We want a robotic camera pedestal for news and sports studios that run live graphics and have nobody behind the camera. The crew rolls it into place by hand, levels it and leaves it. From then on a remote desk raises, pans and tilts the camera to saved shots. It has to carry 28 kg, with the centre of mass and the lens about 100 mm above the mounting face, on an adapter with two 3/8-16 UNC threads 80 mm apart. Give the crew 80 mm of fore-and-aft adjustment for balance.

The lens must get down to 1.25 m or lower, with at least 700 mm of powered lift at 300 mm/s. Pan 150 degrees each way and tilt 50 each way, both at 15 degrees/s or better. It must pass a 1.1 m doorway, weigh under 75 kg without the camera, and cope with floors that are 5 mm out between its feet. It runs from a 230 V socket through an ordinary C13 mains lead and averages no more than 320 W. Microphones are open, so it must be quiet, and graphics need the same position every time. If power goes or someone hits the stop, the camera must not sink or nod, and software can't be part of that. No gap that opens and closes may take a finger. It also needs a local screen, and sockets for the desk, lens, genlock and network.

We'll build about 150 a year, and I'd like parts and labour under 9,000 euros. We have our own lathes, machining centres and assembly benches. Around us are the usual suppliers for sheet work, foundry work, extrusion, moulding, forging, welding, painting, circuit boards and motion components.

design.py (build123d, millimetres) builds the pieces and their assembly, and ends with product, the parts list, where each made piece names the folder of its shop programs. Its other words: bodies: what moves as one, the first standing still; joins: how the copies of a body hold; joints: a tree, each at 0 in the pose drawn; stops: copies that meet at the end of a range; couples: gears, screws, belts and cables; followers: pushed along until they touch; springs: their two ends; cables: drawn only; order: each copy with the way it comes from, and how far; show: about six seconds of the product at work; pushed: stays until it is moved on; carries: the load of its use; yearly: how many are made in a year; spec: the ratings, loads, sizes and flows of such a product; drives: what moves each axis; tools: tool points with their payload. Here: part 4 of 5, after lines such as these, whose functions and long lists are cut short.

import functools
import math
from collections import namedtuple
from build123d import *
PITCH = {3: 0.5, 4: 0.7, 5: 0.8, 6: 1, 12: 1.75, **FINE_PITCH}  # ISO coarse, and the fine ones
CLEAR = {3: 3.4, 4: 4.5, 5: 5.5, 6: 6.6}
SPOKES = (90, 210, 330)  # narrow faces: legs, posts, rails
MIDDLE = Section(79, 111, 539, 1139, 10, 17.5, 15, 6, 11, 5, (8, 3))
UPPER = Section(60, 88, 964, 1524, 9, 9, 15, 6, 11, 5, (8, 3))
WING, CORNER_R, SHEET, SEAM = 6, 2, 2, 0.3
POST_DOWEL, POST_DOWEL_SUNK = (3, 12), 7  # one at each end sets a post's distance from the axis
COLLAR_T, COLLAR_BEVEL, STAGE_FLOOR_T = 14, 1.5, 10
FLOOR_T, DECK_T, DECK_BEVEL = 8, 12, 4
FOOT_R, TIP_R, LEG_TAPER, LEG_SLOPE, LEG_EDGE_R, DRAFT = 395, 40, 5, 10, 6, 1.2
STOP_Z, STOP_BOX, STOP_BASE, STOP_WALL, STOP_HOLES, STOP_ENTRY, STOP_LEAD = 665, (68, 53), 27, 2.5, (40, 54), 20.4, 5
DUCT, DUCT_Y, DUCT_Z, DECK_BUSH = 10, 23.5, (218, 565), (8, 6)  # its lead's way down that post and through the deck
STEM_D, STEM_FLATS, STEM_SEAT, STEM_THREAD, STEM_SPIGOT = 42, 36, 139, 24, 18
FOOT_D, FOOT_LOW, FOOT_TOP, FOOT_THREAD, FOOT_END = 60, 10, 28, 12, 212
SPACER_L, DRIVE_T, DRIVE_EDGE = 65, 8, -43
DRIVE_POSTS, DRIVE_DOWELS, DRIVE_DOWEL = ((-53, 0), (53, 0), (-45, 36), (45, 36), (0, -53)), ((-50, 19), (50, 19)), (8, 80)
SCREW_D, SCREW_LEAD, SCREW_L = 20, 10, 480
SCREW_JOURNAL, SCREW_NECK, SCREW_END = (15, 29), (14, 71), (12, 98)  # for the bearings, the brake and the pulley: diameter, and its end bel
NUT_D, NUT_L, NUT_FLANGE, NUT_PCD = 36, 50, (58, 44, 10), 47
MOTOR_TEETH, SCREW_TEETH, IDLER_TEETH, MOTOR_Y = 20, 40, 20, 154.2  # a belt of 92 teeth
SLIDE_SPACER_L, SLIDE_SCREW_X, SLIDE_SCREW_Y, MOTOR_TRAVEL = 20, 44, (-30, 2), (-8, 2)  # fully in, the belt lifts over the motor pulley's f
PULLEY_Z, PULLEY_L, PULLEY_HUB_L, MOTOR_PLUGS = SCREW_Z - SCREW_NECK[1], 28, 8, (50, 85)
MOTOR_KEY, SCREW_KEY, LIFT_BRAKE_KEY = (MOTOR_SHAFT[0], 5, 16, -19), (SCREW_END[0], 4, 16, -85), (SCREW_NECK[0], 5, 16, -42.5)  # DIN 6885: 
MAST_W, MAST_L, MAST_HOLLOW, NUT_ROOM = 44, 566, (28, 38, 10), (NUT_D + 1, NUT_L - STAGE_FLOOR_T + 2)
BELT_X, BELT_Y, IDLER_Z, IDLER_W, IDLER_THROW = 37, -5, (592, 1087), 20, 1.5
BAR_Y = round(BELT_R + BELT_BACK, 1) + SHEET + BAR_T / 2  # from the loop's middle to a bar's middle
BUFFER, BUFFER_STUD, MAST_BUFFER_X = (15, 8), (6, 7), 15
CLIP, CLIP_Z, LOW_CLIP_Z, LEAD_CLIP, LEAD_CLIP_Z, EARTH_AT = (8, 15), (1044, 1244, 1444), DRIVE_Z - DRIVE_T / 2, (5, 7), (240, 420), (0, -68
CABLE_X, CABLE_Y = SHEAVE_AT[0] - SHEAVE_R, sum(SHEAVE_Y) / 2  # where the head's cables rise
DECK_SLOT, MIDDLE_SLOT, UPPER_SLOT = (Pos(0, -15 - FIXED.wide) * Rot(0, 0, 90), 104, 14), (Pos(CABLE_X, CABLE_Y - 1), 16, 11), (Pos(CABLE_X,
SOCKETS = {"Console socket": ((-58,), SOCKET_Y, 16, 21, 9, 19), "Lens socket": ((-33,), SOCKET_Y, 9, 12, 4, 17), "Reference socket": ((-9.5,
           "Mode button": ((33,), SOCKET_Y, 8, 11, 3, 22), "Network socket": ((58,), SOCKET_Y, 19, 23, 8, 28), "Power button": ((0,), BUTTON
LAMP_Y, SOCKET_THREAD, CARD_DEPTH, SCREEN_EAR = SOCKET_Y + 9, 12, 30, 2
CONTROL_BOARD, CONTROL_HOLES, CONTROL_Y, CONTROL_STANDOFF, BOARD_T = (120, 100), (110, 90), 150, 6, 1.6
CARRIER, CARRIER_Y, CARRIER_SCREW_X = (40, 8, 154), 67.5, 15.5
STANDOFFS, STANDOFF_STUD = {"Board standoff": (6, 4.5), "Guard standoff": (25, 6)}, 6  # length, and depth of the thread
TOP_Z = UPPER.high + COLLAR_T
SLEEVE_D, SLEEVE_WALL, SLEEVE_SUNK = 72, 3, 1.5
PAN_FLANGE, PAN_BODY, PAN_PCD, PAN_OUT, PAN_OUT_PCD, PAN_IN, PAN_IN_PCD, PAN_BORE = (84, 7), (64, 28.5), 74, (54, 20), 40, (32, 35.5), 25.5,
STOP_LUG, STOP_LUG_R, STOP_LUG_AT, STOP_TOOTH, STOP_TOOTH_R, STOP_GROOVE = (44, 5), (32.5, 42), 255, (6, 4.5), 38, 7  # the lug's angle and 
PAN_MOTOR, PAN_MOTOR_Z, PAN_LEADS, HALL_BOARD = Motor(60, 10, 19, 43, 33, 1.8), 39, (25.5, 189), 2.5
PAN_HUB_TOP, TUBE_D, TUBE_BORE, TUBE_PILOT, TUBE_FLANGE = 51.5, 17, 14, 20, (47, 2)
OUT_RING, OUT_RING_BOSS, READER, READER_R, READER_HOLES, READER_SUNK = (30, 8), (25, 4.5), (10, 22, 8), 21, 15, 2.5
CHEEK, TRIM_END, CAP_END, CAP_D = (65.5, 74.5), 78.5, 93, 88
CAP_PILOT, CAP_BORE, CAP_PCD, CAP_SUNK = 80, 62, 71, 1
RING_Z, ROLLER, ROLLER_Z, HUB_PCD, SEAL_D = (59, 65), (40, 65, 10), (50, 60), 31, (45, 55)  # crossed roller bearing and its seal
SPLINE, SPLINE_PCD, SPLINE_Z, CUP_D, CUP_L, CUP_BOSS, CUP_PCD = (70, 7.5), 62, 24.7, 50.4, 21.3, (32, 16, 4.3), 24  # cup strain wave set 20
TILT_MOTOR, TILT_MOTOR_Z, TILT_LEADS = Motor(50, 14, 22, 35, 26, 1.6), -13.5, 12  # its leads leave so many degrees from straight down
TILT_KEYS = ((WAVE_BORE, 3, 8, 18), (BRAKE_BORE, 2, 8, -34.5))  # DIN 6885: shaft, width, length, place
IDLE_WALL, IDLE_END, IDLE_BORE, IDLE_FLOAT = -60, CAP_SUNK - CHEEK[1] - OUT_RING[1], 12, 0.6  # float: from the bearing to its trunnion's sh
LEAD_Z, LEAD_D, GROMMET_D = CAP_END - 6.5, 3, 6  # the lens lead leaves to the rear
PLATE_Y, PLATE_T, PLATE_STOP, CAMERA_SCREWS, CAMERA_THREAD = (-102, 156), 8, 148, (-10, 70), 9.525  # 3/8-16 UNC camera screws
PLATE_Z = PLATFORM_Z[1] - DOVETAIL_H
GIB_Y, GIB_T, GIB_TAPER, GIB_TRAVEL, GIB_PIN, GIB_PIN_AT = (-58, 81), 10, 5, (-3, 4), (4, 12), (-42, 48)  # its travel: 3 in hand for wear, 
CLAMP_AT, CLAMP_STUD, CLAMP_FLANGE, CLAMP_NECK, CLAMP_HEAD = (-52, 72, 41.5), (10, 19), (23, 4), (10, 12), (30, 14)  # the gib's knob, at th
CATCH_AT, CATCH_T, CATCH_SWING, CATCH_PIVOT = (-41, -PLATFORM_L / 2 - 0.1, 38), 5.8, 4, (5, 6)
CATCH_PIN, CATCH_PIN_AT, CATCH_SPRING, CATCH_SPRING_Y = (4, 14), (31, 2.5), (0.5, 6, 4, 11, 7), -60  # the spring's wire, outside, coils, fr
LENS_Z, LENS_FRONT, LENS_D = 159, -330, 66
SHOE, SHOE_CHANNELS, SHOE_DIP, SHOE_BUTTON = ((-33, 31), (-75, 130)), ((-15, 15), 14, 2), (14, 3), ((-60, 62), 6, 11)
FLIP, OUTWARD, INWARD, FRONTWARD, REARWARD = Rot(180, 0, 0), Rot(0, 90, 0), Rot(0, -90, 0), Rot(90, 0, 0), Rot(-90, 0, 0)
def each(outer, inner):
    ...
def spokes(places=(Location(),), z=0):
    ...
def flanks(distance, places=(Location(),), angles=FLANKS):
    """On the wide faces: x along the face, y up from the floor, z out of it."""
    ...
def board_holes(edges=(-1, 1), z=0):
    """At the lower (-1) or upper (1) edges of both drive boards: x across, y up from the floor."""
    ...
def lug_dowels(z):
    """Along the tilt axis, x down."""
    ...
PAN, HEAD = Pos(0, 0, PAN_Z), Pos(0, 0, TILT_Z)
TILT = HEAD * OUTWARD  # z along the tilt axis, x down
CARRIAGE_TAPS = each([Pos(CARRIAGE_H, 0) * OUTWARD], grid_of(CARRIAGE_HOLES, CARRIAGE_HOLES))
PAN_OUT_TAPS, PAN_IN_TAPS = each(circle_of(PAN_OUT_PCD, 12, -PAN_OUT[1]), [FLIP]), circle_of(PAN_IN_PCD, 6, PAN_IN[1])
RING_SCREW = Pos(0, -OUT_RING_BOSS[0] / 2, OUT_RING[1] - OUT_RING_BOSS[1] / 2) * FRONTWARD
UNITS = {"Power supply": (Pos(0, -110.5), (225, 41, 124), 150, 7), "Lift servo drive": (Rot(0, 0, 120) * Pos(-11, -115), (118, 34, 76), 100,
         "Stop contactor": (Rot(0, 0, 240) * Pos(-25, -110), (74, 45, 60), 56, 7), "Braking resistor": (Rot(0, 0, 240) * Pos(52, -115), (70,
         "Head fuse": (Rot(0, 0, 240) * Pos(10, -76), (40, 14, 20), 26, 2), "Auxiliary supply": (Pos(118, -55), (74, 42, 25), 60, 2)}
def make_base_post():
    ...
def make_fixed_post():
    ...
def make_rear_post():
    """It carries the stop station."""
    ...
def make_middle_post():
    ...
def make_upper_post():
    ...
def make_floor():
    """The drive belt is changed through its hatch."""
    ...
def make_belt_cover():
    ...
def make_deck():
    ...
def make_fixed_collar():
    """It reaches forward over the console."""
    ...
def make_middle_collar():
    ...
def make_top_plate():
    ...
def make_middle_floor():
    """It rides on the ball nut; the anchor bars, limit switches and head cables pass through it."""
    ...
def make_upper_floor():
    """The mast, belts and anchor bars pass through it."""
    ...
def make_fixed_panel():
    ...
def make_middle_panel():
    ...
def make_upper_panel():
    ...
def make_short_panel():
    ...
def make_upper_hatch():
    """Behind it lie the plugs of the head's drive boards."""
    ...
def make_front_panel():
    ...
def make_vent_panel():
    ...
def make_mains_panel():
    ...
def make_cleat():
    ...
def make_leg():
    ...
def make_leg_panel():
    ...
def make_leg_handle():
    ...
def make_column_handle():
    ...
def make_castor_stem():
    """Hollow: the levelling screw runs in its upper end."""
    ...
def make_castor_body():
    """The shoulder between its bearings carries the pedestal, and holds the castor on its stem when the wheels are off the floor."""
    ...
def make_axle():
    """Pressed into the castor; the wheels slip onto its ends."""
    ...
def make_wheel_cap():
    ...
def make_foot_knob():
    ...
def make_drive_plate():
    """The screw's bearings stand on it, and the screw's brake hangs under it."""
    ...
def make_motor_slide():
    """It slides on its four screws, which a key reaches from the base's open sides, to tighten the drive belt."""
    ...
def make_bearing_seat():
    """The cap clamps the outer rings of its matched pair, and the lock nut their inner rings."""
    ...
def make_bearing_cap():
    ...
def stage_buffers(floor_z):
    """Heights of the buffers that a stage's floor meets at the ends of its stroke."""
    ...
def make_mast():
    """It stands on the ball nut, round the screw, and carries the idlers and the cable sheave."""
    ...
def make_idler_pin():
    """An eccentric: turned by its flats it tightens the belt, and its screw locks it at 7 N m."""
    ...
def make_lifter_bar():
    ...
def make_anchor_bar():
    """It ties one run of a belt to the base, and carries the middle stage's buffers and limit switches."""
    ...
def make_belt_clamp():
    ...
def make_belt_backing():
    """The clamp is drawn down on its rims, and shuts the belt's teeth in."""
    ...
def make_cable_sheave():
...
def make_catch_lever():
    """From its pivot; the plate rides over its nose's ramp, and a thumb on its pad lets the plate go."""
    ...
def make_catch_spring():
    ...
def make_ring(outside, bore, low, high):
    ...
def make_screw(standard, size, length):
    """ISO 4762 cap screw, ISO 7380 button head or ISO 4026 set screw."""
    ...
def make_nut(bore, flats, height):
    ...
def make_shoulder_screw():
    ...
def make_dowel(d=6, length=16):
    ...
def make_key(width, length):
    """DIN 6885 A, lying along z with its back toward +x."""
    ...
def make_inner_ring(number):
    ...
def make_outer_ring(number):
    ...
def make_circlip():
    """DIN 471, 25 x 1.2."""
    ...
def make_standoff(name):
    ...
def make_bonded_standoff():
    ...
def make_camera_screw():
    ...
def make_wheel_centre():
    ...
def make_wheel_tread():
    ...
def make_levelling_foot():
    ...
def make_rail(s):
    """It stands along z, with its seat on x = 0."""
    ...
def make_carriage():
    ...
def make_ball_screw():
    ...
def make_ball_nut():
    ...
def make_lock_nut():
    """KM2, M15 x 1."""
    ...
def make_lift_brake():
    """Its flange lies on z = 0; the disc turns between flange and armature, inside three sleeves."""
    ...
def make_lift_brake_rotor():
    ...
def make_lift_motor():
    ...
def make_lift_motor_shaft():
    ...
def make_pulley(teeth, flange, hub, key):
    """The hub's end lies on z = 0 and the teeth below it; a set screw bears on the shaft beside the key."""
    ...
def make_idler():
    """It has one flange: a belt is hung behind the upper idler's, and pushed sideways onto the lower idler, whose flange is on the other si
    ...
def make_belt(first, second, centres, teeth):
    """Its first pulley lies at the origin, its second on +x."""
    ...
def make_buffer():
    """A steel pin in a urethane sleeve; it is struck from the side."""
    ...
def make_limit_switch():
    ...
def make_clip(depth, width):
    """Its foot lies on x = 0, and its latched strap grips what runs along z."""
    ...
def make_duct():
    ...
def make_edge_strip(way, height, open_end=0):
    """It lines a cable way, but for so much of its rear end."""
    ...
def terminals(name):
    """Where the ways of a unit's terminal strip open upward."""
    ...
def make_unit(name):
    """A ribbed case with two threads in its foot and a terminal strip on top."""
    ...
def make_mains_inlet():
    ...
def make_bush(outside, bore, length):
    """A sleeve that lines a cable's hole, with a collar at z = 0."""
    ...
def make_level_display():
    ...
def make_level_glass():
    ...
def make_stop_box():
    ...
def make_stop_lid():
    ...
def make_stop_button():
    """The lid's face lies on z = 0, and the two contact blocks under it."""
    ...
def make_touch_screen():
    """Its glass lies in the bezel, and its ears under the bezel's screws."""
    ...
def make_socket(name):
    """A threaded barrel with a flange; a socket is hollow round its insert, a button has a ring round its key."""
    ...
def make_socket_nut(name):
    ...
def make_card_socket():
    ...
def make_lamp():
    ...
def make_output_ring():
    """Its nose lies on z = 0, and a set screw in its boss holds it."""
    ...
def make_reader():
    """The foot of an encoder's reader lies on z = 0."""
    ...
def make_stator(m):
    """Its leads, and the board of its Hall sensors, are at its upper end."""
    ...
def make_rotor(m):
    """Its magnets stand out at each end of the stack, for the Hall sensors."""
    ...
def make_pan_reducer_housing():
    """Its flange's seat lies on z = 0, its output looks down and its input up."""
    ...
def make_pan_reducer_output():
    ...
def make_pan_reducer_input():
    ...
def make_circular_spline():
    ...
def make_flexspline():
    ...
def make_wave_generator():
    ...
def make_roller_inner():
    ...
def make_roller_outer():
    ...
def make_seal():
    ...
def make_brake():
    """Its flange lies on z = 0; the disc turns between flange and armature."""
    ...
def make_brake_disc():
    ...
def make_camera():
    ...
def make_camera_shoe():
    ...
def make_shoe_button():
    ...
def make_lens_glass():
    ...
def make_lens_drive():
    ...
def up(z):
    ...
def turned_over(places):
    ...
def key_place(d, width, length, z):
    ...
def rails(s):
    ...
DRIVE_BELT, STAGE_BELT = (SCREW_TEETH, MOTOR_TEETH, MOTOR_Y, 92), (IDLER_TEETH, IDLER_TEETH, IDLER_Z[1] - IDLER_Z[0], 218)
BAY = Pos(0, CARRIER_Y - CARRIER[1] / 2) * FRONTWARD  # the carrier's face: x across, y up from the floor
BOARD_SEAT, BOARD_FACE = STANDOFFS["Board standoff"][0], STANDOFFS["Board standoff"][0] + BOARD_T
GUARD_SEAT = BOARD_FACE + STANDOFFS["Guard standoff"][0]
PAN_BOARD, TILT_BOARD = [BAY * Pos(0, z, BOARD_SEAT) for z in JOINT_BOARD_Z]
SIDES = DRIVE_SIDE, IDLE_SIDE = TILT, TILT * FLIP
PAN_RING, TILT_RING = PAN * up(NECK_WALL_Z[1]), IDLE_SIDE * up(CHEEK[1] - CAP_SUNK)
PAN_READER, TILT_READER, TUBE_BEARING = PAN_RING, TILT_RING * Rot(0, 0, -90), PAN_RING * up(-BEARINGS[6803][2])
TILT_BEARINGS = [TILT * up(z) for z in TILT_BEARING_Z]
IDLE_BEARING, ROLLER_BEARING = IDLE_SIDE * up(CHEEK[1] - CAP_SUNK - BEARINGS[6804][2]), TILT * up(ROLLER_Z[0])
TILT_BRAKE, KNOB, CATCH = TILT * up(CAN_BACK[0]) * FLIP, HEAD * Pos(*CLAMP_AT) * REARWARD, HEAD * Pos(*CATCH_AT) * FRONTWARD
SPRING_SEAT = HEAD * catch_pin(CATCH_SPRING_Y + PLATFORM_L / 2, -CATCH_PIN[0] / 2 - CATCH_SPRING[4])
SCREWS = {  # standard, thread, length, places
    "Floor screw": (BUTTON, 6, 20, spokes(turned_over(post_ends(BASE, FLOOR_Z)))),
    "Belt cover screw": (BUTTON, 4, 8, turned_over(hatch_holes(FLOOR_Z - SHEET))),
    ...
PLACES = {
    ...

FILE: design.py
    "Mast buffer": [Pos(MAST_BUFFER_X, MAST_W / 2, z) * REARWARD for z in stage_buffers(UPPER.low)],
    "Upper floor": [up(UPPER.low - STAGE_FLOOR_T)], "Upper post": spokes(z=UPPER.low), "Upper rail": rails(UPPER), "Top plate": [up(UPPER.high)],
    "Upper panel": flanks(UPPER.wide - SHEET)[:1], "Short panel": flanks(UPPER.wide - SHEET)[1:], "Upper hatch": flanks(UPPER.wide - SHEET)[1:],
    "Lifter bar": [Pos(side * BELT_X, BELT_Y + BAR_Y, UPPER.low) for side in (-1, 1)],
    "Cable clip": [*[Rot(0, 0, SPOKES[2]) * Pos(UPPER.narrow - UPPER.web, 0, z) for z in CLIP_Z], Pos(CABLE_X, DRIVE_EDGE, LOW_CLIP_Z) * Rot(0, 0, 90)],
    "Board carrier": [Pos(0, CARRIER_Y, UPPER.high)], "Board standoff": each([BAY], board_holes()), "Joint board": [PAN_BOARD, TILT_BOARD],
    "Guard standoff": each([BAY], board_holes([1], BOARD_FACE)), "Board guard": [BAY * up(GUARD_SEAT)],
    "Head seat": [PAN], "Seat sleeve": [up(TOP_Z - SLEEVE_SUNK)], "Cable tube": [PAN], "Tube inner ring": [TUBE_BEARING], "Tube outer ring": [TUBE_BEARING], "Pan output ring": [PAN_RING],
    "Pan reducer housing": [PAN], "Pan reducer output": [PAN], "Pan reducer input": [PAN], "Pan hub": [PAN], "Pan rotor": [PAN * up(PAN_MOTOR_Z)],
    "Pan neck": [PAN], "Pan stator": [PAN * up(PAN_MOTOR_Z)], "Stop lug": [PAN * up(-PAN_FLANGE[1]) * Rot(0, 0, STOP_LUG_AT)],
    "Tilt housing": [HEAD], "Encoder reader": [PAN_READER, TILT_READER], "Gear case": [TILT], "Bearing ring": [TILT], "Seal": [TILT * up(ROLLER_Z[1] + 0.5)],
    "Roller outer ring": [ROLLER_BEARING], "Roller inner ring": [ROLLER_BEARING], "Output hub": [TILT], "Cup washer": [TILT * up(SPLINE_Z + CUP_L - CUP_BOSS[2] - SHEET)],
    "Circular spline": [TILT * up(SPLINE_Z)], "Flexspline": [TILT * up(SPLINE_Z)], "Wave generator": [TILT * up(SPLINE_Z)], "Wave generator washer": [TILT * up(SPLINE_Z)],
    "Motor plate": [TILT], "Motor can": [TILT], "Tilt stator": [TILT * up(TILT_MOTOR_Z + TILT_MOTOR.stack) * FLIP], "Tilt rotor": [TILT * up(TILT_MOTOR_Z)], "Tilt shaft": [TILT],
    "Shaft inner ring": TILT_BEARINGS, "Shaft outer ring": TILT_BEARINGS, "Wave generator key": [TILT * key_place(*TILT_KEYS[0])], "Brake key": [TILT * key_place(*TILT_KEYS[1])],
    "Tilt brake": [TILT_BRAKE], "Brake disc": [TILT_BRAKE],
    "Idle flange": [TILT], "Idle inner ring": [IDLE_BEARING], "Idle outer ring": [IDLE_BEARING], "Tilt output ring": [TILT_RING],
    "Drive cheek": [DRIVE_SIDE], "Idle cheek": [IDLE_SIDE], "Trim ring": list(SIDES), "Drive cap": [DRIVE_SIDE], "Idle cap": [IDLE_SIDE],
    "Cable bush": [TILT * up(IDLE_WALL)], "Cable grommet": [IDLE_SIDE * Pos(0, -CAP_D / 2, LEAD_Z) * FRONTWARD],
    "Platform": [HEAD], "Platform dowel": turned_over(each([DRIVE_SIDE], lug_dowels(CHEEK[1]))), "Camera plate": [HEAD],
    "Gib": [HEAD], "Gib pin": [HEAD * Pos(*GIB_PIN_AT, PLATE_Z + 4 - GIB_PIN[1])], "Clamp knob": [KNOB],
    "Catch lever": [CATCH], "Catch pin": [CATCH * Pos(*CATCH_PIN_AT, CATCH_T - CATCH_PIN[1])], "Catch screw": [CATCH * up(-0.1)], "Catch spring": [SPRING_SEAT],
    "Camera screw": [HEAD * Pos(0, y, PLATE_Z + 4) * FLIP for y in CAMERA_SCREWS],
    "Camera shoe": [HEAD], "Shoe button": [HEAD * Pos(SHOE[0][1], *SHOE_BUTTON[0]) * OUTWARD], "Camera": [HEAD], "Lens glass": [HEAD * Pos(0, LENS_FRONT + 14, LENS_Z) * FRONTWARD], "Lens drive": [HEAD],
    **{name: row[3] for name, row in SCREWS.items()},
}


def copies(name, piece):
    return [at * piece for at in PLACES[name]]


def screws(name):
    return copies(name, make_screw(*SCREWS[name][:3]))


if __name__ == "__main__":
    assembly = Compound(children=[
        *copies("Floor", make_floor()),  # Floor
        *copies("Belt cover", make_belt_cover()),  # Belt cover
        *copies("Base post", make_base_post()),  # Base post
        *copies("Deck", make_deck()),  # Deck
        *copies("Deck edge strip", make_edge_strip(DECK_SLOT, DECK_T)),  # Deck edge strip
        *copies("Middle edge strip", make_edge_strip(MIDDLE_SLOT, STAGE_FLOOR_T)),  # Middle edge strip
        *copies("Upper edge strip", make_edge_strip(UPPER_SLOT, STAGE_FLOOR_T, 11)),  # Upper edge strip
        *copies("Cleat", make_cleat()),  # Cleat
        *copies("Front panel", make_front_panel()),  # Front panel
        *copies("Vent panel", make_vent_panel()),  # Vent panel
        *copies("Mains panel", make_mains_panel()),  # Mains panel
        *copies("Leg", make_leg()),  # Leg
        *copies("Leg dowel", make_dowel()),  # Leg dowel
        *copies("Leg panel", make_leg_panel()),  # Leg panel
        *copies("Leg handle", make_leg_handle()),  # Leg handle
        *copies("Column handle", make_column_handle()),  # Column handle
        *copies("Castor stem", make_castor_stem()),  # Castor stem
        *copies("Castor body", make_castor_body()),  # Castor body
        *copies("Castor inner ring", make_inner_ring(6805)),  # Castor inner ring
        *copies("Castor outer ring", make_outer_ring(6805)),  # Castor outer ring
        *copies("Circlip", make_circlip()),  # Circlip
        *copies("Axle", make_axle()),  # Axle
        *copies("Wheel centre", make_wheel_centre()),  # Wheel centre
        *copies("Wheel tread", make_wheel_tread()),  # Wheel tread
        *copies("Wheel cap", make_wheel_cap()),  # Wheel cap
        *copies("Levelling foot", make_levelling_foot()),  # Levelling foot
        *copies("Foot knob", make_foot_knob()),  # Foot knob
        *copies("Fixed post", make_fixed_post()),  # Fixed post
        *copies("Rear post", make_rear_post()),  # Rear post
        *copies("Base dowel", make_dowel(*POST_DOWEL)),  # Base dowel
        *copies("Fixed dowel", make_dowel(*POST_DOWEL)),  # Fixed dowel
        *copies("Middle dowel", make_dowel(*POST_DOWEL)),  # Middle dowel
        *copies("Upper dowel", make_dowel(*POST_DOWEL)),  # Upper dowel
        *copies("Fixed collar", make_fixed_collar()),  # Fixed collar
        *copies("Fixed panel", make_fixed_panel()),  # Fixed panel
        *copies("Fixed carriage", make_carriage()),  # Fixed carriage
        *copies("Drive spacer", make_ring(14, CLEAR[6], 0, SPACER_L)),  # Drive spacer
        *copies("Drive dowel", make_dowel(*DRIVE_DOWEL)),  # Drive dowel
        *copies("Drive plate", make_drive_plate()),  # Drive plate
        *copies("Bearing seat", make_bearing_seat()),  # Bearing seat
        *copies("Bearing cap", make_bearing_cap()),  # Bearing cap
        *copies("Screw inner ring", make_inner_ring(7202)),  # Screw inner ring
        *copies("Screw outer ring", make_outer_ring(7202)),  # Screw outer ring
        *copies("Ball screw", make_ball_screw()),  # Ball screw
        *copies("Lock nut", make_lock_nut()),  # Lock nut
        *copies("Lift brake", make_lift_brake()),  # Lift brake
        *copies("Lift brake rotor", make_lift_brake_rotor()),  # Lift brake rotor
        *copies("Lift brake key", make_key(*LIFT_BRAKE_KEY[1:3])),  # Lift brake key
        *copies("Screw key", make_key(*SCREW_KEY[1:3])),  # Screw key
        *copies("Screw pulley", make_pulley(SCREW_TEETH, 70, 40, SCREW_KEY)),  # Screw pulley
        *copies("Lift motor", make_lift_motor()),  # Lift motor
        *copies("Lift motor shaft", make_lift_motor_shaft()),  # Lift motor shaft
        *copies("Motor key", make_key(*MOTOR_KEY[1:3])),  # Motor key
        *copies("Motor pulley", make_pulley(MOTOR_TEETH, 36, 24, MOTOR_KEY)),  # Motor pulley
        *copies("Motor slide", make_motor_slide()),  # Motor slide
        *copies("Slide spacer", make_ring(10, 5.3, 0, SLIDE_SPACER_L)),  # Slide spacer
        *copies("Slide washer", make_ring(10, 5.3, 0, 1)),  # Slide washer

        *copies("Drive belt", make_belt(*DRIVE_BELT)),  # Drive belt
        *copies("Anchor bar", make_anchor_bar()),  # Anchor bar
        *copies("Limit switch", make_limit_switch()),  # Limit switch
        *copies("Lead clip", make_clip(*LEAD_CLIP)),  # Lead clip
        *copies("Belt backing", make_belt_backing()),  # Belt backing
        *copies("Belt clamp", make_belt_clamp()),  # Belt clamp
        *copies("Anchor buffer", make_buffer()),  # Anchor buffer
        *copies("Power supply", make_unit("Power supply")),  # Power supply
        *copies("Lift servo drive", make_unit("Lift servo drive")),  # Lift servo drive
        *copies("Stop contactor", make_unit("Stop contactor")),  # Stop contactor
        *copies("Braking resistor", make_unit("Braking resistor")),  # Braking resistor
        *copies("Head fuse", make_unit("Head fuse")),  # Head fuse
        *copies("Auxiliary supply", make_unit("Auxiliary supply")),  # Auxiliary supply
        *copies("Earth tag", make_ring(8, 4.3, 0, 0.8)),  # Earth tag
        *copies("Earth nut", make_nut(4, 7, 3.2)),  # Earth nut
        *copies("Mains inlet", make_mains_inlet()),  # Mains inlet
        *copies("Stop button", make_stop_button()),  # Stop button
        *copies("Stop box", make_stop_box()),  # Stop box
        *copies("Stop lid", make_stop_lid()),  # Stop lid
        *copies("Stop grommet", make_bush(STOP_ENTRY, STOP_LEAD, 2 * STOP_WALL)),  # Stop grommet
        *copies("Duct", make_duct()),  # Duct
        *copies("Deck bush", make_bush(*DECK_BUSH, DECK_T)),  # Deck bush
        *copies("Level display", make_level_display()),  # Level display
        *copies("Level glass", make_level_glass()),  # Level glass
        *copies("Console frame", make_console_frame()),  # Console frame
        *copies("Console side", make_console_side()),  # Console side
        *copies("Connector plate", make_connector_plate()),  # Connector plate
        *copies("Console panel", make_console_panel()),  # Console panel
        *copies("Screen bezel", make_screen_bezel()),  # Screen bezel
        *copies("Touch screen", make_touch_screen()),  # Touch screen
        *copies("Console socket", make_socket("Console socket")),  # Console socket
        *copies("Lens socket", make_socket("Lens socket")),  # Lens socket
        *copies("Reference socket", make_socket("Reference socket")),  # Reference socket
        *copies("Mode button", make_socket("Mode button")),  # Mode button
        *copies("Network socket", make_socket("Network socket")),  # Network socket
        *copies("Power button", make_socket("Power button")),  # Power button
        *copies("Console socket nut", make_socket_nut("Console socket")),  # Console socket nut
        *copies("Lens socket nut", make_socket_nut("Lens socket")),  # Lens socket nut
        *copies("Reference socket nut", make_socket_nut("Reference socket")),  # Reference socket nut
        *copies("Mode button nut", make_socket_nut("Mode button")),  # Mode button nut
        *copies("Network socket nut", make_socket_nut("Network socket")),  # Network socket nut
        *copies("Power button nut", make_socket_nut("Power button")),  # Power button nut
        *copies("Card socket", make_card_socket()),  # Card socket
        *copies("Lamp", make_lamp()),  # Lamp
        *copies("Controller standoff", make_bonded_standoff()),  # Controller standoff
        *copies("Controller board", make_controller_board()),  # Controller board
        *copies("Ball nut", make_ball_nut()),  # Ball nut
        *copies("Middle floor", make_middle_floor()),  # Middle floor
        *copies("Middle post", make_middle_post()),  # Middle post
        *copies("Middle rail", make_rail(MIDDLE)),  # Middle rail
        *copies("Middle collar", make_middle_collar()),  # Middle collar
        *copies("Middle panel", make_middle_panel()),  # Middle panel
        *copies("Middle carriage", make_carriage()),  # Middle carriage
        *copies("Mast", make_mast()),  # Mast
        *copies("Idler pin", make_idler_pin()),  # Idler pin
        *copies("Idler", make_idler()),  # Idler
        *copies("Idler washer", make_ring(18, 6.4, 0, 1.6)),  # Idler washer
        *copies("Stage belt", make_belt(*STAGE_BELT)),  # Stage belt
        *copies("Sheave pin", make_sheave_pin()),  # Sheave pin
        *copies("Cable sheave", make_cable_sheave()),  # Cable sheave
        *copies("Mast buffer", make_buffer()),  # Mast buffer
        *copies("Upper floor", make_upper_floor()),  # Upper floor
        *copies("Upper post", make_upper_post()),  # Upper post
        *copies("Upper rail", make_rail(UPPER)),  # Upper rail
        *copies("Top plate", make_top_plate()),  # Top plate
        *copies("Upper panel", make_upper_panel()),  # Upper panel
        *copies("Short panel", make_short_panel()),  # Short panel
        *copies("Upper hatch", make_upper_hatch()),  # Upper hatch
        *copies("Lifter bar", make_lifter_bar()),  # Lifter bar
        *copies("Cable clip", make_clip(*CLIP)),  # Cable clip
        *copies("Board carrier", make_board_carrier()),  # Board carrier
        *copies("Board standoff", make_standoff("Board standoff")),  # Board standoff
        *copies("Joint board", make_joint_board()),  # Joint board
        *copies("Guard standoff", make_standoff("Guard standoff")),  # Guard standoff
        *copies("Board guard", make_board_guard()),  # Board guard
        *copies("Head seat", make_head_seat()),  # Head seat
        *copies("Seat sleeve", make_seat_sleeve()),  # Seat sleeve
        *copies("Cable tube", make_cable_tube()),  # Cable tube
        *copies("Tube inner ring", make_inner_ring(6803)),  # Tube inner ring
        *copies("Tube outer ring", make_outer_ring(6803)),  # Tube outer ring
        *copies("Pan output ring", make_output_ring()),  # Pan output ring
        *copies("Pan reducer housing", make_pan_reducer_housing()),  # Pan reducer housing
        *copies("Pan reducer output", make_pan_reducer_output()),  # Pan reducer output
        *copies("Pan reducer input", make_pan_reducer_input()),  # Pan reducer input
        *copies("Pan hub", make_pan_hub()),  # Pan hub
        *copies("Pan rotor", make_rotor(PAN_MOTOR)),  # Pan rotor
        *copies("Pan neck", make_pan_neck()),  # Pan neck
        *copies("Pan stator", make_stator(PAN_MOTOR)),  # Pan stator
        *copies("Stop lug", make_stop_lug()),  # Stop lug
        *copies("Tilt housing", make_tilt_housing()),  # Tilt housing
        *copies("Encoder reader", make_reader()),  # Encoder reader
        *copies("Gear case", make_gear_case()),  # Gear case
        *copies("Bearing ring", make_bearing_ring()),  # Bearing ring
        *copies("Seal", make_seal()),  # Seal
        *copies("Roller outer ring", make_roller_outer()),  # Roller outer ring
        *copies("Roller inner ring", make_roller_inner()),  # Roller inner ring
        *copies("Output hub", make_output_hub()),  # Output hub
        *copies("Cup washer", make_cup_washer()),  # Cup washer
        *copies("Circular spline", make_circular_spline()),  # Circular spline
        *copies("Flexspline", make_flexspline()),  # Flexspline
        *copies("Wave generator", make_wave_generator()),  # Wave generator
        *copies("Wave generator washer", make_ring(12, 3.2, 0, 1)),  # Wave generator washer
        *copies("Motor plate", make_motor_plate()),  # Motor plate
        *copies("Motor can", make_motor_can()),  # Motor can
        *copies("Tilt stator", make_stator(TILT_MOTOR)),  # Tilt stator
        *copies("Tilt rotor", make_rotor(TILT_MOTOR)),  # Tilt rotor
        *copies("Tilt shaft", make_tilt_shaft()),  # Tilt shaft
        *copies("Shaft inner ring", make_inner_ring(6801)),  # Shaft inner ring
        *copies("Shaft outer ring", make_outer_ring(6801)),  # Shaft outer ring
        *copies("Wave generator key", make_key(*TILT_KEYS[0][1:3])),  # Wave generator key
        *copies("Brake key", make_key(*TILT_KEYS[1][1:3])),  # Brake key
        *copies("Tilt brake", make_brake()),  # Tilt brake
        *copies("Brake disc", make_brake_disc()),  # Brake disc
        *copies("Idle flange", make_idle_flange()),  # Idle flange
        *copies("Idle inner ring", make_inner_ring(6804)),  # Idle inner ring
        *copies("Idle outer ring", make_outer_ring(6804)),  # Idle outer ring
        *copies("Tilt output ring", make_output_ring()),  # Tilt output ring
        *copies("Drive cheek", make_drive_cheek()),  # Drive cheek
        *copies("Idle cheek", make_idle_cheek()),  # Idle cheek
        *copies("Trim ring", make_trim_ring()),  # Trim ring
        *copies("Drive cap", make_drive_cap()),  # Drive cap
        *copies("Idle cap", make_idle_cap()),  # Idle cap
        *copies("Cable bush", make_bush(IDLE_BORE, 10, IDLE_WALL - IDLE_END)),  # Cable bush
        *copies("Cable grommet", make_bush(GROMMET_D, LEAD_D, (CAP_D - CAP_BORE) / 2)),  # Cable grommet
        *copies("Platform", make_platform()),  # Platform
        *copies("Platform dowel", make_dowel()),  # Platform dowel
        *copies("Gib", make_gib()),  # Gib
        *copies("Gib pin", make_dowel(*GIB_PIN)),  # Gib pin
        *copies("Clamp knob", make_clamp_knob()),  # Clamp knob
        *copies("Catch lever", make_catch_lever()),  # Catch lever
        *copies("Catch pin", make_dowel(*CATCH_PIN)),  # Catch pin
        *copies("Catch screw", make_shoulder_screw()),  # Catch screw
        *copies("Catch spring", make_catch_spring()),  # Catch spring
        *copies("Camera plate", make_camera_plate()),  # Camera plate
        *copies("Camera screw", make_camera_screw()),  # Camera screw
        *copies("Camera shoe", make_camera_shoe()),  # Camera shoe
        *copies("Shoe button", make_shoe_button()),  # Shoe button
        *copies("Camera", make_camera()),  # Camera
        *copies("Lens glass", make_lens_glass()),  # Lens glass
        *copies("Lens drive", make_lens_drive()),  # Lens drive
        *screws("Floor screw"),  # Floor screw
        *screws("Belt cover screw"),  # Belt cover screw
        *screws("Cleat screw"),  # Cleat screw
        *screws("Deck screw"),  # Deck screw
        *screws("Leg screw"),  # Leg screw
        *screws("Leg panel screw"),  # Leg panel screw
        *screws("Base panel screw"),  # Base panel screw
        *screws("Handle root screw"),  # Handle root screw
        *screws("Handle tip screw"),  # Handle tip screw
        *screws("Column handle screw"),  # Column handle screw
        *screws("Stop box screw"),  # Stop box screw
        *screws("Wheel screw"),  # Wheel screw
        *screws("Knob screw"),  # Knob screw
        *screws("Fixed post screw"),  # Fixed post screw
        *screws("Fixed collar screw"),  # Fixed collar screw
        *screws("Fixed panel screw"),  # Fixed panel screw
        *screws("Fixed carriage screw"),  # Fixed carriage screw
        *screws("Drive plate screw"),  # Drive plate screw
        *screws("Bearing seat screw"),  # Bearing seat screw
        *screws("Lift brake screw"),  # Lift brake screw
        *screws("Slide screw"),  # Slide screw
        *screws("Motor screw"),  # Motor screw
        *screws("Screw pulley screw"),  # Screw pulley screw
        *screws("Motor pulley screw"),  # Motor pulley screw
        *screws("Anchor bar screw"),  # Anchor bar screw
        *screws("Anchor clamp screw"),  # Anchor clamp screw
        *screws("Switch screw"),  # Switch screw
        *screws("Unit screw"),  # Unit screw
        *screws("Earth screw"),  # Earth screw
        *screws("Earth stud"),  # Earth stud
        *screws("Console screw"),  # Console screw
        *screws("Console side screw"),  # Console side screw
        *screws("Console panel screw"),  # Console panel screw
        *screws("Screen screw"),  # Screen screw
        *screws("Controller screw"),  # Controller screw
        *screws("Nut screw"),  # Nut screw
        *screws("Middle floor screw"),  # Middle floor screw
        *screws("Middle collar screw"),  # Middle collar screw
        *screws("Middle rail screw"),  # Middle rail screw
        *screws("Middle carriage screw"),  # Middle carriage screw
        *screws("Middle panel screw"),  # Middle panel screw
        *screws("Idler screw"),  # Idler screw
        *screws("Sheave screw"),  # Sheave screw
        *screws("Upper floor screw"),  # Upper floor screw
        *screws("Top plate screw"),  # Top plate screw
        *screws("Upper rail screw"),  # Upper rail screw
        *screws("Upper panel screw"),  # Upper panel screw
        *screws("Hatch screw"),  # Hatch screw
        *screws("Lifter bar screw"),  # Lifter bar screw
        *screws("Lifter clamp screw"),  # Lifter clamp screw
        *screws("Head seat screw"),  # Head seat screw
        *screws("Carrier screw"),  # Carrier screw
        *screws("Board screw"),  # Board screw
        *screws("Guard screw"),  # Guard screw
        *screws("Pan output screw"),  # Pan output screw
        *screws("Pan flange screw"),  # Pan flange screw
        *screws("Stop lug screw"),  # Stop lug screw
        *screws("Pan hub screw"),  # Pan hub screw
        *screws("Ring screw"),  # Ring screw
        *screws("Pan reader screw"),  # Pan reader screw
        *screws("Neck screw"),  # Neck screw
        *screws("Bearing ring screw"),  # Bearing ring screw
        *screws("Spline screw"),  # Spline screw
        *screws("Brake screw"),  # Brake screw
        *screws("Idle flange screw"),  # Idle flange screw
        *screws("Wave generator screw"),  # Wave generator screw
        *screws("Cup screw"),  # Cup screw
        *screws("Hub screw"),  # Hub screw
        *screws("Platform screw"),  # Platform screw
        *screws("Tilt reader screw"),  # Tilt reader screw
        *screws("Cap screw"),  # Cap screw
        *screws("Plate stop screw"),  # Plate stop screw
    ])


# ================================================================ the product
def every(*names, share=(0, 1)):
    """The names of these pieces' copies, or of the k-th of n equal shares of them."""
    k, n = share
    return [f"{name}-{i + 1}" for name in names for i in range(k * len(PLACES[name]) // n, (k + 1) * len(PLACES[name]) // n)]


def point(at, x=0, y=0, z=0):
    return [round(v, 3) + 0.0 for v in (at * Pos(x, y, z)).position]


def heading(at, way):
    return [round(v, 4) + 0.0 for v in (at * Pos(*way)).position - at.position]


def threads(male, d, pitch, depth, places=(Location(),)):
    return [{"male": male, "d": d, "pitch": pitch, "from": point(at), "to": point(at, z=-depth)} for at in places]


def made(name, material, finish, **words):
    return {name: {"folder": name.lower().replace(" ", "_"), "material": material, "finish": finish, **words}}


def all_made(material, finish, *names):
    return {name: made(name, material, finish)[name] for name in names}


def bought(what, material, finish, grams, **words):
    return {"bought": what, "material": material, "finish": finish, "grams": grams, **words}


def paired(first, second, how):
    return [[a, b, how] for a, b in zip(first, second)]


def joint(name, kind, on, at, axis=(0, 0, 1), **words):
    return {"name": name, "type": kind, "on": on, "moves": name, "at": point(at), "axis": heading(at, axis), **words}


def put(name, way=(0, 0, 1), travel=None, share=(0, 1), unit=()):
    """Copies come in along their own axes, and those from one side share a step; unit: what comes with them."""
    k, n = share
    steps, travel = {}, travel or SCREWS[name][2] + 4
    for copy in every(name, share=share):
        number = int(copy.split("-")[-1])
        steps.setdefault(tuple(heading(PLACES[name][number - 1], way)), []).extend([copy, *[f"{other}-{number}" for other in unit]])
    return [{"put": names, "from": list(side), "travel": travel} for side, names in steps.items()]


def group(name, steps, way, travel):
    return [{"group": name, "steps": steps}, {"put": ["@" + name], "from": list(way), "travel": travel}]


def wound(name):
    return [{"put": [copy], "in_place": "wound"} for copy in every(name)]


def route(body, *marks, at=Location()):
    return [[body, point(at, *mark[:3]), heading(at, Vector(mark[3]).normalized())] for mark in marks]


def cable(d, *stretches, finish="black rubber"):
    return {"d": d, "finish": finish, "through": [mark for stretch in stretches for mark in stretch]}


def terminal(name, way, direction):
    return route("frame", (0, 0, 0, direction), at=PLACES[name][0] * terminals(name)[way])


UP, DOWN, RIGHT, LEFT, REAR, FRONT = (0, 0, 1), (0, 0, -1), (1, 0, 0), (-1, 0, 0), (0, 1, 0), (0, -1, 0)
PLATE, SECTION, SHEET_METAL, STAINLESS = "aluminium 6061-T6", "aluminium 6063-T6", "aluminium 5052-H32", "stainless steel 303"
GREY, PALE, DARK, SILVER, RED, BARE = "#8a8a8a paint", "#acacac paint", "#585858 paint", "#d8d8d8 paint", "#f0504a paint", "aluminium"
LAMINATE = "phenolic laminate"
RAIL = "profile rail and carriage miniature 15, long, {} long, 6.37 kN"
BALL_SCREW, SERVO = "ball screw and nut 20 x 10, thread 510 long, 10.8 kN", "servo motor 60 mm frame, 48 V 400 W, 1.27 N m, with absolute encoder"
SCREW_SUPPORT, SCREW_HOLDER = "angular contact ball bearing 7202, 15 x 35 x 11, 40 degrees, sealed, matched pair, 4.4 kN static", "spring-applied brake 4 N m, 24 V, bore 14, 87 x 42.3, flange"
PAN_REDUCER, TILT_REDUCER = "strain wave reducer, size 17 hollow-shaft unit, ratio 100, 24 N m", "strain wave reducer, size 20 cup-type set, ratio 160, 40 N m"
PAN_TORQUER, TILT_TORQUER = "frameless brushless motor 60 x 10, 48 V, 0.5 N m, with Hall sensors", "frameless brushless motor 50 x 14, 48 V, 0.42 N m, with Hall sensors"
CROSSED_ROLLER, HOLDING_BRAKE = "crossed roller bearing 40 x 65 x 10, split outer ring, 10.6 kN", "spring-applied brake 0.5 N m, 24 V, bore 8, 46 x 16"
WHEEL, STOP_STATION, LEVEL_GAUGE, CAMERA = "polyurethane wheel 110 x 28, bore 12, ball-bearing, 80 kg", "emergency stop button, 40 mm mushroom, twist release, 2 NC, in a box 68 x 68", "two-axis panel inclinometer with display, 5 V", "broadcast camera with zoom lens"
SHOE_PLATE = "quick-release camera adapter plate, 3/8-16 UNC"
FITTINGS = {"Console socket": ("circular connector M16, 8 pins, panel, front mount", "nickel"), "Lens socket": ("push-pull connector M9, 6 pins, panel", "nickel"),
            "Reference socket": ("BNC panel socket 75 ohm", "nickel"), "Mode button": ("panel push button 8 mm, momentary, lit, 0.5 A", "#a9c4ee plastic"),
            "Network socket": ("sealed RJ45 panel socket M19 with cap", "#3c3c3c plastic"), "Power button": ("panel push button 19 mm, latching, blue ring light, 5 A", "#a9d4f5 plastic")}

pieces = {
    **all_made(SECTION, GREY, "Base post", "Fixed post", "Rear post", "Middle post", "Upper post"), **made("Mast", SECTION, BARE), **made("Leg", "aluminium A356", GREY),
    **all_made(PLATE, GREY, "Floor", "Deck", "Fixed collar", "Middle collar", "Top plate", "Console frame", "Console side", "Seat sleeve", "Castor body", "Wheel cap", "Pan neck", "Tilt housing", "Gear case", "Bearing ring", "Idle flange"),
    **all_made(LAMINATE, "#565656 plastic", "Front panel", "Leg panel", "Fixed panel", "Middle panel", "Upper panel", "Short panel", "Upper hatch", "Console panel", "Board guard"),
    **all_made(SHEET_METAL, "#565656 paint", "Vent panel", "Mains panel"),  # metal, round the mains wiring
    **made("Connector plate", SHEET_METAL, GREY), **made("Screen bezel", SHEET_METAL, SILVER), **made("Belt cover", SHEET_METAL, GREY),
    **all_made(PLATE, SILVER, "Leg handle", "Column handle", "Foot knob"), **all_made(PLATE, PALE, "Head seat", "Platform"),
    **all_made(PLATE, DARK, "Drive cheek", "Idle cheek", "Drive cap", "Idle cap"), **made("Camera plate", PLATE, "dark grey anodised aluminium"), **all_made(PLATE, RED, "Trim ring", "Catch lever"),
    **all_made(PLATE, BARE, "Cleat", "Drive plate", "Motor slide", "Board carrier", "Bearing seat", "Middle floor", "Upper floor", "Anchor bar", "Lifter bar", "Belt clamp", "Belt backing", "Cable tube", "Pan hub", "Motor plate", "Motor can"),
    **all_made(STAINLESS, "stainless steel", "Axle", "Sheave pin", "Output hub", "Tilt shaft", "Clamp knob"), **made("Gib", "brass C360", "brass"), **all_made("alloy steel 42CrMo4", "zinc steel", "Idler pin", "Stop lug"),
    **all_made("stainless steel 304", "stainless steel", "Bearing cap", "Cup washer", "Catch spring"),
    **made("Castor stem", STAINLESS, "stainless steel"), **made("Cable sheave", "acetal (POM)", "white plastic"),
    **all_made("FR4", "green", "Controller board", "Joint board"),
    **{name: {"bought": f"{standard} M{size}x{length}"} for name, (standard, size, length, _) in SCREWS.items()},
    **{f"{place} {ring} ring": {"bought": f"BEARING {number}"} for place, number in (("Castor", 6805), ("Tube", 6803), ("Shaft", 6801), ("Idle", 6804)) for ring in ("inner", "outer")},
    "Screw inner ring": bought(SCREW_SUPPORT, "bearing steel", "bright steel", 16), "Screw outer ring": bought(SCREW_SUPPORT, "bearing steel", "bright steel", 29),
    **{name: {"bought": "ISO2338 {}x{}".format(*size)} for size, names in (((6, 16), ("Leg dowel", "Platform dowel")), (POST_DOWEL, ("Base dowel", "Fixed dowel", "Middle dowel", "Upper dowel")),
                                                                           (DRIVE_DOWEL, ("Drive dowel",)), (GIB_PIN, ("Gib pin",)), (CATCH_PIN, ("Catch pin",))) for name in names},
    "Slide washer": {"bought": "ISO7089 M5"}, "Earth nut": {"bought": "ISO4032 M4"}, "Lamp": {"bought": "LED 3", "finish": "green plastic"},
    "Circlip": bought("shaft circlip DIN 471 25 x 1.2, groove 23.9 x 1.3", "spring steel", "blackened spring steel", 1.8, flexible=True),
    **{name: bought(f"round-ended key {key[1]} x {key[1]} x {key[2]} to DIN 6885", "steel C45", "steel", round(key[1] ** 2 * key[2] * 0.0075, 1))
       for name, key in (("Screw key", SCREW_KEY), ("Lift brake key", LIFT_BRAKE_KEY), ("Motor key", MOTOR_KEY), ("Wave generator key", TILT_KEYS[0]), ("Brake key", TILT_KEYS[1]))},
    "Idler washer": bought("large or penny washer ISO7093 M6, 18 x 1.6, zinc steel", "zinc steel", "zinc steel", 2.8),
    "Wave generator washer": bought("large washer M3, 12 x 1, zinc steel", "zinc steel", "zinc steel", 0.8),
    "Drive spacer": bought("aluminium round spacer M6 x 65, plain, outside 14", "aluminium", "aluminium", 21), "Slide spacer": bought("aluminium round spacer M5 x 20, plain, outside 10", "aluminium", "aluminium", 3),
    "Catch screw": bought("shoulder screw 5 x 6, M4, 12.9", "alloy steel", "blackened steel", 3.4, threads=threads(True, 4, 0.7, 6, [up(-2)])),
    "Controller standoff": bought("bonding standoff M3 x 6, base 14", "stainless steel", "stainless steel", 2, threads=threads(False, 3, 0.5, CONTROL_STANDOFF - 0.8, [up(CONTROL_STANDOFF)])),
    **{name: bought(f"brass hexagon spacer M3 x {length}, with a stud {STANDOFF_STUD} long", "brass", "brass", round(0.22 * length + 0.1, 1),
                    threads=threads(True, 3, 0.5, STANDOFF_STUD) + threads(False, 3, 0.5, depth, [up(length)])) for name, (length, depth) in STANDOFFS.items()},
    "Camera screw": bought("slotted camera screw 3/8-16 UNC x 10", "stainless steel", "stainless steel", 10, threads=threads(True, CAMERA_THREAD, 1.588, 10)),
    "Wheel centre": bought(WHEEL, "aluminium", "#a8a8a8 paint", 170), "Wheel tread": bought(WHEEL, "polyurethane", "#c6c6c6 plastic", 190),
    "Levelling foot": bought("levelling foot M12 x 185, swivel base 60, rubber pad, 500 kg, zinc-plated steel", "zinc steel", "zinc steel", 330, threads=threads(True, FOOT_THREAD, PITCH[FOOT_THREAD], FOOT_END - FOOT_TOP, [up(FOOT_END)])),
    **{f"{stage} rail": bought(RAIL.format(s.high - s.low), "bearing steel", "ground steel", round(1.06 * (s.high - s.low))) for stage, s in (("Middle", MIDDLE), ("Upper", UPPER))},
    **{f"{stage} carriage": bought(RAIL.format(s.high - s.low), "bearing steel", "ground steel", 92, threads=threads(False, 3, 0.5, 4, CARRIAGE_TAPS)) for stage, s in (("Fixed", MIDDLE), ("Middle", UPPER))},
    "Ball screw": bought(BALL_SCREW, "bearing steel", "bright steel", 1270, threads=threads(True, SCREW_D, SCREW_LEAD, SCREW_L, [up(SCREW_L)]) + threads(True, SCREW_JOURNAL[0], 1, 8, [up(8 - SCREW_JOURNAL[1])])),
    "Ball nut": bought(BALL_SCREW, "bearing steel", "grey steel", 338, threads=threads(False, SCREW_D, SCREW_LEAD, NUT_L, [up(NUT_L - NUT_FLANGE[2])])),
    "Lock nut": bought("bearing lock nut KM2, M15 x 1, self-locking", "steel", "blackened steel", 10, threads=threads(False, 15, 1, 5)),
    "Lift motor": bought(SERVO, "aluminium and steel", "black paint", 1200), "Lift motor shaft": bought(SERVO, "steel", "bright steel", 78),
    "Lift brake": bought(SCREW_HOLDER, "steel", "blackened steel", 1083), "Lift brake rotor": bought(SCREW_HOLDER, "steel and friction lining", "grey steel", 80),
    "Screw pulley": bought("timing pulley HTD 5M, 40 teeth, 15 mm belt, bore 12, keyway", "aluminium 6061", "aluminium", 180, threads=threads(False, 4, 0.7, 14, [Pos(0, 20, -PULLEY_HUB_L / 2) * REARWARD])),
    "Motor pulley": bought("timing pulley HTD 5M, 20 teeth, 15 mm belt, bore 14, keyway", "steel C45", "blackened steel", 95, threads=threads(False, 4, 0.7, 5, [Pos(0, 12, -PULLEY_HUB_L / 2) * REARWARD])),
    "Idler": bought("toothed idler pulley HTD 5M, 20 teeth, 15 mm belt, one flange, on two sealed ball bearings 6801, bore 12", "aluminium 6061", "aluminium", 45),
    "Drive belt": bought("timing belt round-tooth 5 mm, 15 wide, endless, 460 long, 92 teeth", "rubber", "black rubber", 23, flexible=True),
    "Stage belt": bought("timing belt round-tooth 5 mm, 15 wide, steel cords, endless, 1090 long, 218 teeth", "rubber", "black rubber", 66, flexible=True),
    **{name: bought("stopper pin with urethane sleeve 15 x 8, stud M6 x 7, class 10.9", "alloy steel", "black rubber", 7, threads=threads(True, BUFFER_STUD[0], PITCH[BUFFER_STUD[0]], BUFFER_STUD[1])) for name in ("Anchor buffer", "Mast buffer")},
    "Limit switch": bought("inductive proximity switch 8 x 8 x 40, flush, 3 mm on all metals, 24 V, NC", "zinc", "yellow plastic", 14),
    "Cable clip": bought("self-adhesive cable clamp 12 x 6, latching", "pa6", "black plastic", 0.6), "Lead clip": bought("self-adhesive cable clamp 4 x 3, latching", "pa6", "black plastic", 0.3),
    **{f"{place} edge strip": bought("self-adhesive nylon edge strip, 1 thick, cut to length", "pa6", "white nylon", grams) for place, grams in (("Deck", 3), ("Middle", 0.5), ("Upper", 0.3))},
    **{name: bought(what, "aluminium and electronics", finish, grams, threads=threads(False, 4, 0.7, 6, [Pos(side * UNITS[name][2] / 2, 0) * FLIP for side in (-1, 1)])) for name, what, finish, grams in (
        ("Power supply", "enclosed power supply 100-240 V to 48 V 600 W, 12.5 A, 225 x 124 x 41", "aluminium", 1100), ("Lift servo drive", "servo drive 48 V, 10 A, 30 A peak, CANopen, safe torque off, brake output, 24 V auxiliary input, 118 x 76 x 34", "black paint", 280),
        ("Stop contactor", "DC contactor 48 V 40 A, four linked auxiliary contacts, coil 48 V, with suppressor", "grey plastic", 210), ("Braking resistor", "aluminium-housed braking resistor 10 ohm 50 W", "brass", 70),
        ("Head fuse", "fuse block with 5 A fuse, 58 V DC", "black plastic", 14), ("Auxiliary supply", "enclosed DC-DC converter 36-72 V to 24 V, 1.5 A, fused input, 74 x 42 x 25", "aluminium", 120))},
    "Cable bush": bought("cable bush for a 12 mm hole, bore 10, nylon", "pa6", "black plastic", 0.9), "Cable grommet": bought("strain relief grommet for a 6 mm hole, cable 3 mm", "rubber", "black rubber", 0.4),
    "Deck bush": bought("cable bush for an 8 mm hole, bore 6, nylon", "pa6", "black plastic", 0.4), "Stop grommet": bought("strain relief grommet for a 20 mm hole, cable 5 mm", "rubber", "black rubber", 2.4),
    "Duct": bought("self-adhesive mini trunking 10 x 10, cut to length", "pvc", "#8a8a8a plastic", 17),
    "Earth tag": bought("ring terminal M4, 1.5 mm2", "copper", "tin", 0.25),
    "Mains inlet": bought("mains inlet IEC 60320 C14 with two-pole switch and 6.3 A fuse, 250 V, snap-in", "pa6", "black plastic", 28),
    "Stop box": bought(STOP_STATION, "pc", "grey plastic", 71), "Stop lid": bought(STOP_STATION, "pc", "yellow plastic", 40), "Stop button": bought(STOP_STATION, "pa6", "red plastic", 28),
    "Level display": bought(LEVEL_GAUGE, "abs", "#a0a0a0 plastic", 30), "Level glass": bought(LEVEL_GAUGE, "glass", "#dfe3f2 plastic", 2),
    "Touch screen": bought("touch screen module 7 inch, 5 V, serial", "glass and steel", "#383838 plastic", 230), "Card socket": bought("SD card panel socket with lead", "abs", "black plastic", 4),
    **{name: bought(what, "brass", finish, round(SOCKETS[name][2] ** 2 / 14), threads=threads(True, SOCKETS[name][2], 1, SOCKET_THREAD)) for name, (what, finish) in FITTINGS.items()},
    **{name + " nut": bought(what, "brass", "nickel", round(0.14 * SOCKETS[name][2], 1), threads=threads(False, SOCKETS[name][2], 1, 2.5, [up(2.5)])) for name, (what, _) in FITTINGS.items()},
    "Pan reducer housing": bought(PAN_REDUCER, "alloy steel", "grey steel", 680), "Pan reducer output": bought(PAN_REDUCER, "bearing steel", "bright steel", 200, threads=threads(False, 3, 0.5, 4.5, PAN_OUT_TAPS)),
    "Pan reducer input": bought(PAN_REDUCER, "alloy steel", "bright steel", 120, threads=threads(False, 3, 0.5, 4.5, PAN_IN_TAPS)),
    "Pan stator": bought(PAN_TORQUER, "laminated silicon steel and copper", "copper", 140), "Pan rotor": bought(PAN_TORQUER, "steel ring with neodymium magnets", "nickel", 54),
    "Tilt stator": bought(TILT_TORQUER, "laminated silicon steel and copper", "copper", 114), "Tilt rotor": bought(TILT_TORQUER, "steel ring with neodymium magnets", "nickel", 49),
    "Circular spline": bought(TILT_REDUCER, "cast iron", "grey steel", 130), "Flexspline": bought(TILT_REDUCER, "alloy steel", "bright steel", 56), "Wave generator": bought(TILT_REDUCER, "bearing steel", "bright steel", 84),
    "Roller outer ring": bought(CROSSED_ROLLER, "bearing steel", "bright steel", 93), "Roller inner ring": bought(CROSSED_ROLLER, "bearing steel", "bright steel", 67),
    "Seal": bought("rotary shaft seal 45 x 55 x 4, type A, nbr", "rubber NBR", "black rubber", 6),
    "Tilt brake": bought(HOLDING_BRAKE, "steel", "blackened steel", 140), "Brake disc": bought(HOLDING_BRAKE, "steel and friction lining", "grey steel", 14),
    **{name: bought("magnetic encoder ring 30 x 17 x 8, two tracks, set-screw hub", "steel and rubber magnet", "black plastic", 19, threads=threads(False, 3, 0.5, (OUT_RING_BOSS[0] - TUBE_D) / 2, [RING_SCREW]))
       for name in ("Pan output ring", "Tilt output ring")},
    "Encoder reader": bought("magnetic encoder reader, absolute, BiSS-C, 5 V", "zinc die casting", "zinc", 6),
    "Camera": bought(CAMERA, "magnesium", "#7c7c7c paint", 5600, prop=True), "Lens glass": bought(CAMERA, "glass", "#5d5566 plastic", 30, prop=True), "Lens drive": bought(CAMERA, "abs", "#3e3e3e plastic", 320, prop=True),
    "Shoe button": bought(SHOE_PLATE, "aluminium", RED, 1),
    "Camera shoe": bought(SHOE_PLATE, "aluminium", "#b4b4b4 paint", 450, threads=threads(False, CAMERA_THREAD, 1.588, 9, [Pos(0, y, PLATE_Z + PLATE_T) * FLIP for y in CAMERA_SCREWS])),
}
pieces["Castor stem"]["threads"] = threads(True, STEM_THREAD, PITCH[STEM_THREAD], STEM_SPIGOT - 3, [up(STEM_SEAT + STEM_SPIGOT)])
pieces["Leg"]["threads"] = threads(False, STEM_THREAD, PITCH[STEM_THREAD], STEM_SPIGOT + 3, [Pos(FOOT_R, 0, STEM_SEAT) * FLIP])
pieces["Clamp knob"]["threads"] = threads(True, CLAMP_STUD[0], PITCH[CLAMP_STUD[0]], CLAMP_STUD[1] - 2, [up(-2)])

FIRST, SECOND = (0, 2), (1, 2)
*UPPER_CLIPS, LOW_CLIP = every("Cable clip")
IDLERS = "left lower idler", "left upper idler", "right lower idler", "right upper idler"
POSTS = {"Base": every("Base post"), "Fixed": every("Rear post", "Fixed post"), "Middle": every("Middle post"), "Upper": every("Upper post")}
bodies = {
    "frame": ["Floor-1"],
    "lift": every("Ball nut", "Nut screw", "Middle floor", "Middle edge strip", "Middle floor screw", "Middle post", "Middle dowel", "Middle rail", "Middle rail screw", "Middle collar", "Middle collar screw", "Middle panel",
                  "Middle panel screw", "Middle carriage", "Middle carriage screw", "Mast", "Mast buffer", "Idler pin", "Idler washer", "Idler screw", "Stage belt", "Sheave pin", "Sheave screw"),
    "upper stage": every("Upper floor", "Upper edge strip", "Upper floor screw", "Upper post", "Upper dowel", "Upper rail", "Upper rail screw", "Upper panel", "Short panel", "Upper panel screw", "Upper hatch", "Hatch screw",
                         "Top plate", "Top plate screw", "Lifter bar", "Lifter bar screw", "Lifter clamp screw", "Board carrier", "Carrier screw", "Board standoff", "Joint board", "Board screw", "Guard standoff", "Board guard",
                         "Guard screw", "Head seat", "Head seat screw", "Seat sleeve", "Cable tube", "Tube inner ring", "Pan output ring", "Pan reducer output", "Pan output screw")
                   + every("Belt backing", "Belt clamp", share=SECOND) + UPPER_CLIPS + ["Ring screw-1"],
    "pan": every("Pan reducer housing", "Pan flange screw", "Stop lug", "Stop lug screw", "Pan neck", "Pan stator", "Tube outer ring", "Pan reader screw", "Tilt housing", "Neck screw", "Gear case", "Bearing ring",
                 "Bearing ring screw", "Seal", "Roller outer ring", "Circular spline", "Spline screw", "Motor plate", "Motor can", "Tilt stator", "Shaft outer ring", "Tilt brake", "Brake screw", "Idle flange",
                 "Idle flange screw", "Idle inner ring", "Tilt output ring", "Cable bush") + ["Encoder reader-1", "Ring screw-2"],
    "tilt": every("Roller inner ring", "Output hub", "Flexspline", "Cup washer", "Cup screw", "Drive cheek", "Hub screw", "Idle cheek", "Idle outer ring", "Tilt reader screw", "Trim ring", "Drive cap",
                  "Idle cap", "Cable grommet", "Cap screw", "Platform", "Platform screw", "Platform dowel", "Gib pin", "Catch screw", "Catch spring") + ["Encoder reader-2"],
    "balance": every("Camera plate", "Plate stop screw", "Camera screw", "Camera shoe", "Shoe button", "Camera", "Lens glass", "Lens drive"),
    "clamp": every("Clamp knob"), "gib": every("Gib"), "catch": every("Catch lever", "Catch pin"),
    "pan rotor": every("Pan reducer input", "Pan hub", "Pan hub screw", "Pan rotor"),
    "tilt rotor": every("Tilt shaft", "Tilt rotor", "Shaft inner ring", "Wave generator", "Wave generator key", "Wave generator washer", "Wave generator screw", "Brake disc", "Brake key"),
    "ball screw": every("Ball screw", "Screw inner ring", "Lock nut", "Lift brake rotor", "Lift brake key", "Screw key", "Screw pulley", "Screw pulley screw"),
    "lift rotor": every("Lift motor shaft", "Motor key", "Motor pulley", "Motor pulley screw"),
    "sheave": every("Cable sheave"),
    **{name: every("Idler", share=(k, 4)) for k, name in enumerate(IDLERS)},
    **{f"castor {k + 1}": every("Castor body", "Castor outer ring", "Axle", "Wheel cap", "Wheel screw", share=(k, 3)) for k in range(3)},
    **{f"wheel {k + 1}": every("Wheel centre", "Wheel tread", share=(k, 6)) for k in range(6)},
    **{f"foot {k + 1}": every("Levelling foot", "Foot knob", "Knob screw", share=(k, 3)) for k in range(3)},
}
joins = [
    *paired(every("Leg dowel"), sorted(2 * every("Base post")), "press"), *paired(every("Axle"), every("Castor body"), "press"),
    *paired(every("Castor outer ring"), sorted(2 * every("Castor body")), "press"), *paired(every("Castor inner ring")[1::2], every("Castor stem"), "press"), *paired(every("Circlip"), every("Castor stem"), "snap"),
    *paired(every("Controller standoff"), 4 * ["Console panel-1"], "glue"), *paired(UPPER_CLIPS, 3 * ["Upper post-3"], "glue"), *paired(every("Lead clip"), 2 * ["Anchor bar-1"], "glue"),
    [LOW_CLIP, "Drive plate-1", "glue"], ["Duct-1", "Rear post-1", "glue"], ["Deck bush-1", "Deck-1", "press"], ["Stop grommet-1", "Stop box-1", "press"],
    ["Deck edge strip-1", "Deck-1", "glue"], ["Middle edge strip-1", "Middle floor-1", "glue"], ["Upper edge strip-1", "Upper floor-1", "glue"], *paired(every("Platform dowel"), 2 * ["Drive cheek-1"], "press"),
    *[join for stage, posts in POSTS.items() for join in paired(every(f"{stage} dowel"), [copy for copy in posts for _ in range(2)], "press")], *paired(every("Drive dowel"), 2 * ["Floor-1"], "press"),
    ["Gib pin-1", "Platform-1", "press"], ["Catch pin-1", "Catch lever-1", "press"], ["Shoe button-1", "Camera shoe-1", "press"],
    ["Mains inlet-1", "Mains panel-1", "snap"], ["Level display-1", "Front panel-1", "snap"], ["Level glass-1", "Level display-1", "glue"], ["Card socket-1", "Connector plate-1", "glue"], ["Lamp-1", "Connector plate-1", "glue"],
    ["Pan stator-1", "Pan neck-1", "glue"], ["Pan rotor-1", "Pan hub-1", "glue"], ["Tilt stator-1", "Motor can-1", "glue"], ["Tilt rotor-1", "Tilt shaft-1", "glue"],
    ["Shaft outer ring-1", "Motor can-1", "press"], ["Shaft outer ring-2", "Motor plate-1", "press"], ["Idle outer ring-1", "Idle cheek-1", "press"], ["Tube outer ring-1", "Pan neck-1", "press"], ["Seal-1", "Bearing ring-1", "press"],
    ["Cable bush-1", "Idle flange-1", "press"], ["Cable grommet-1", "Idle cap-1", "press"],
]
CLAMP_FREE, GIB_BITE = 360 * GIB_TRAVEL[1] / PITCH[CLAMP_STUD[0]], 0.1  # the knob's turn to free the plate; how far the gib goes on as it takes load
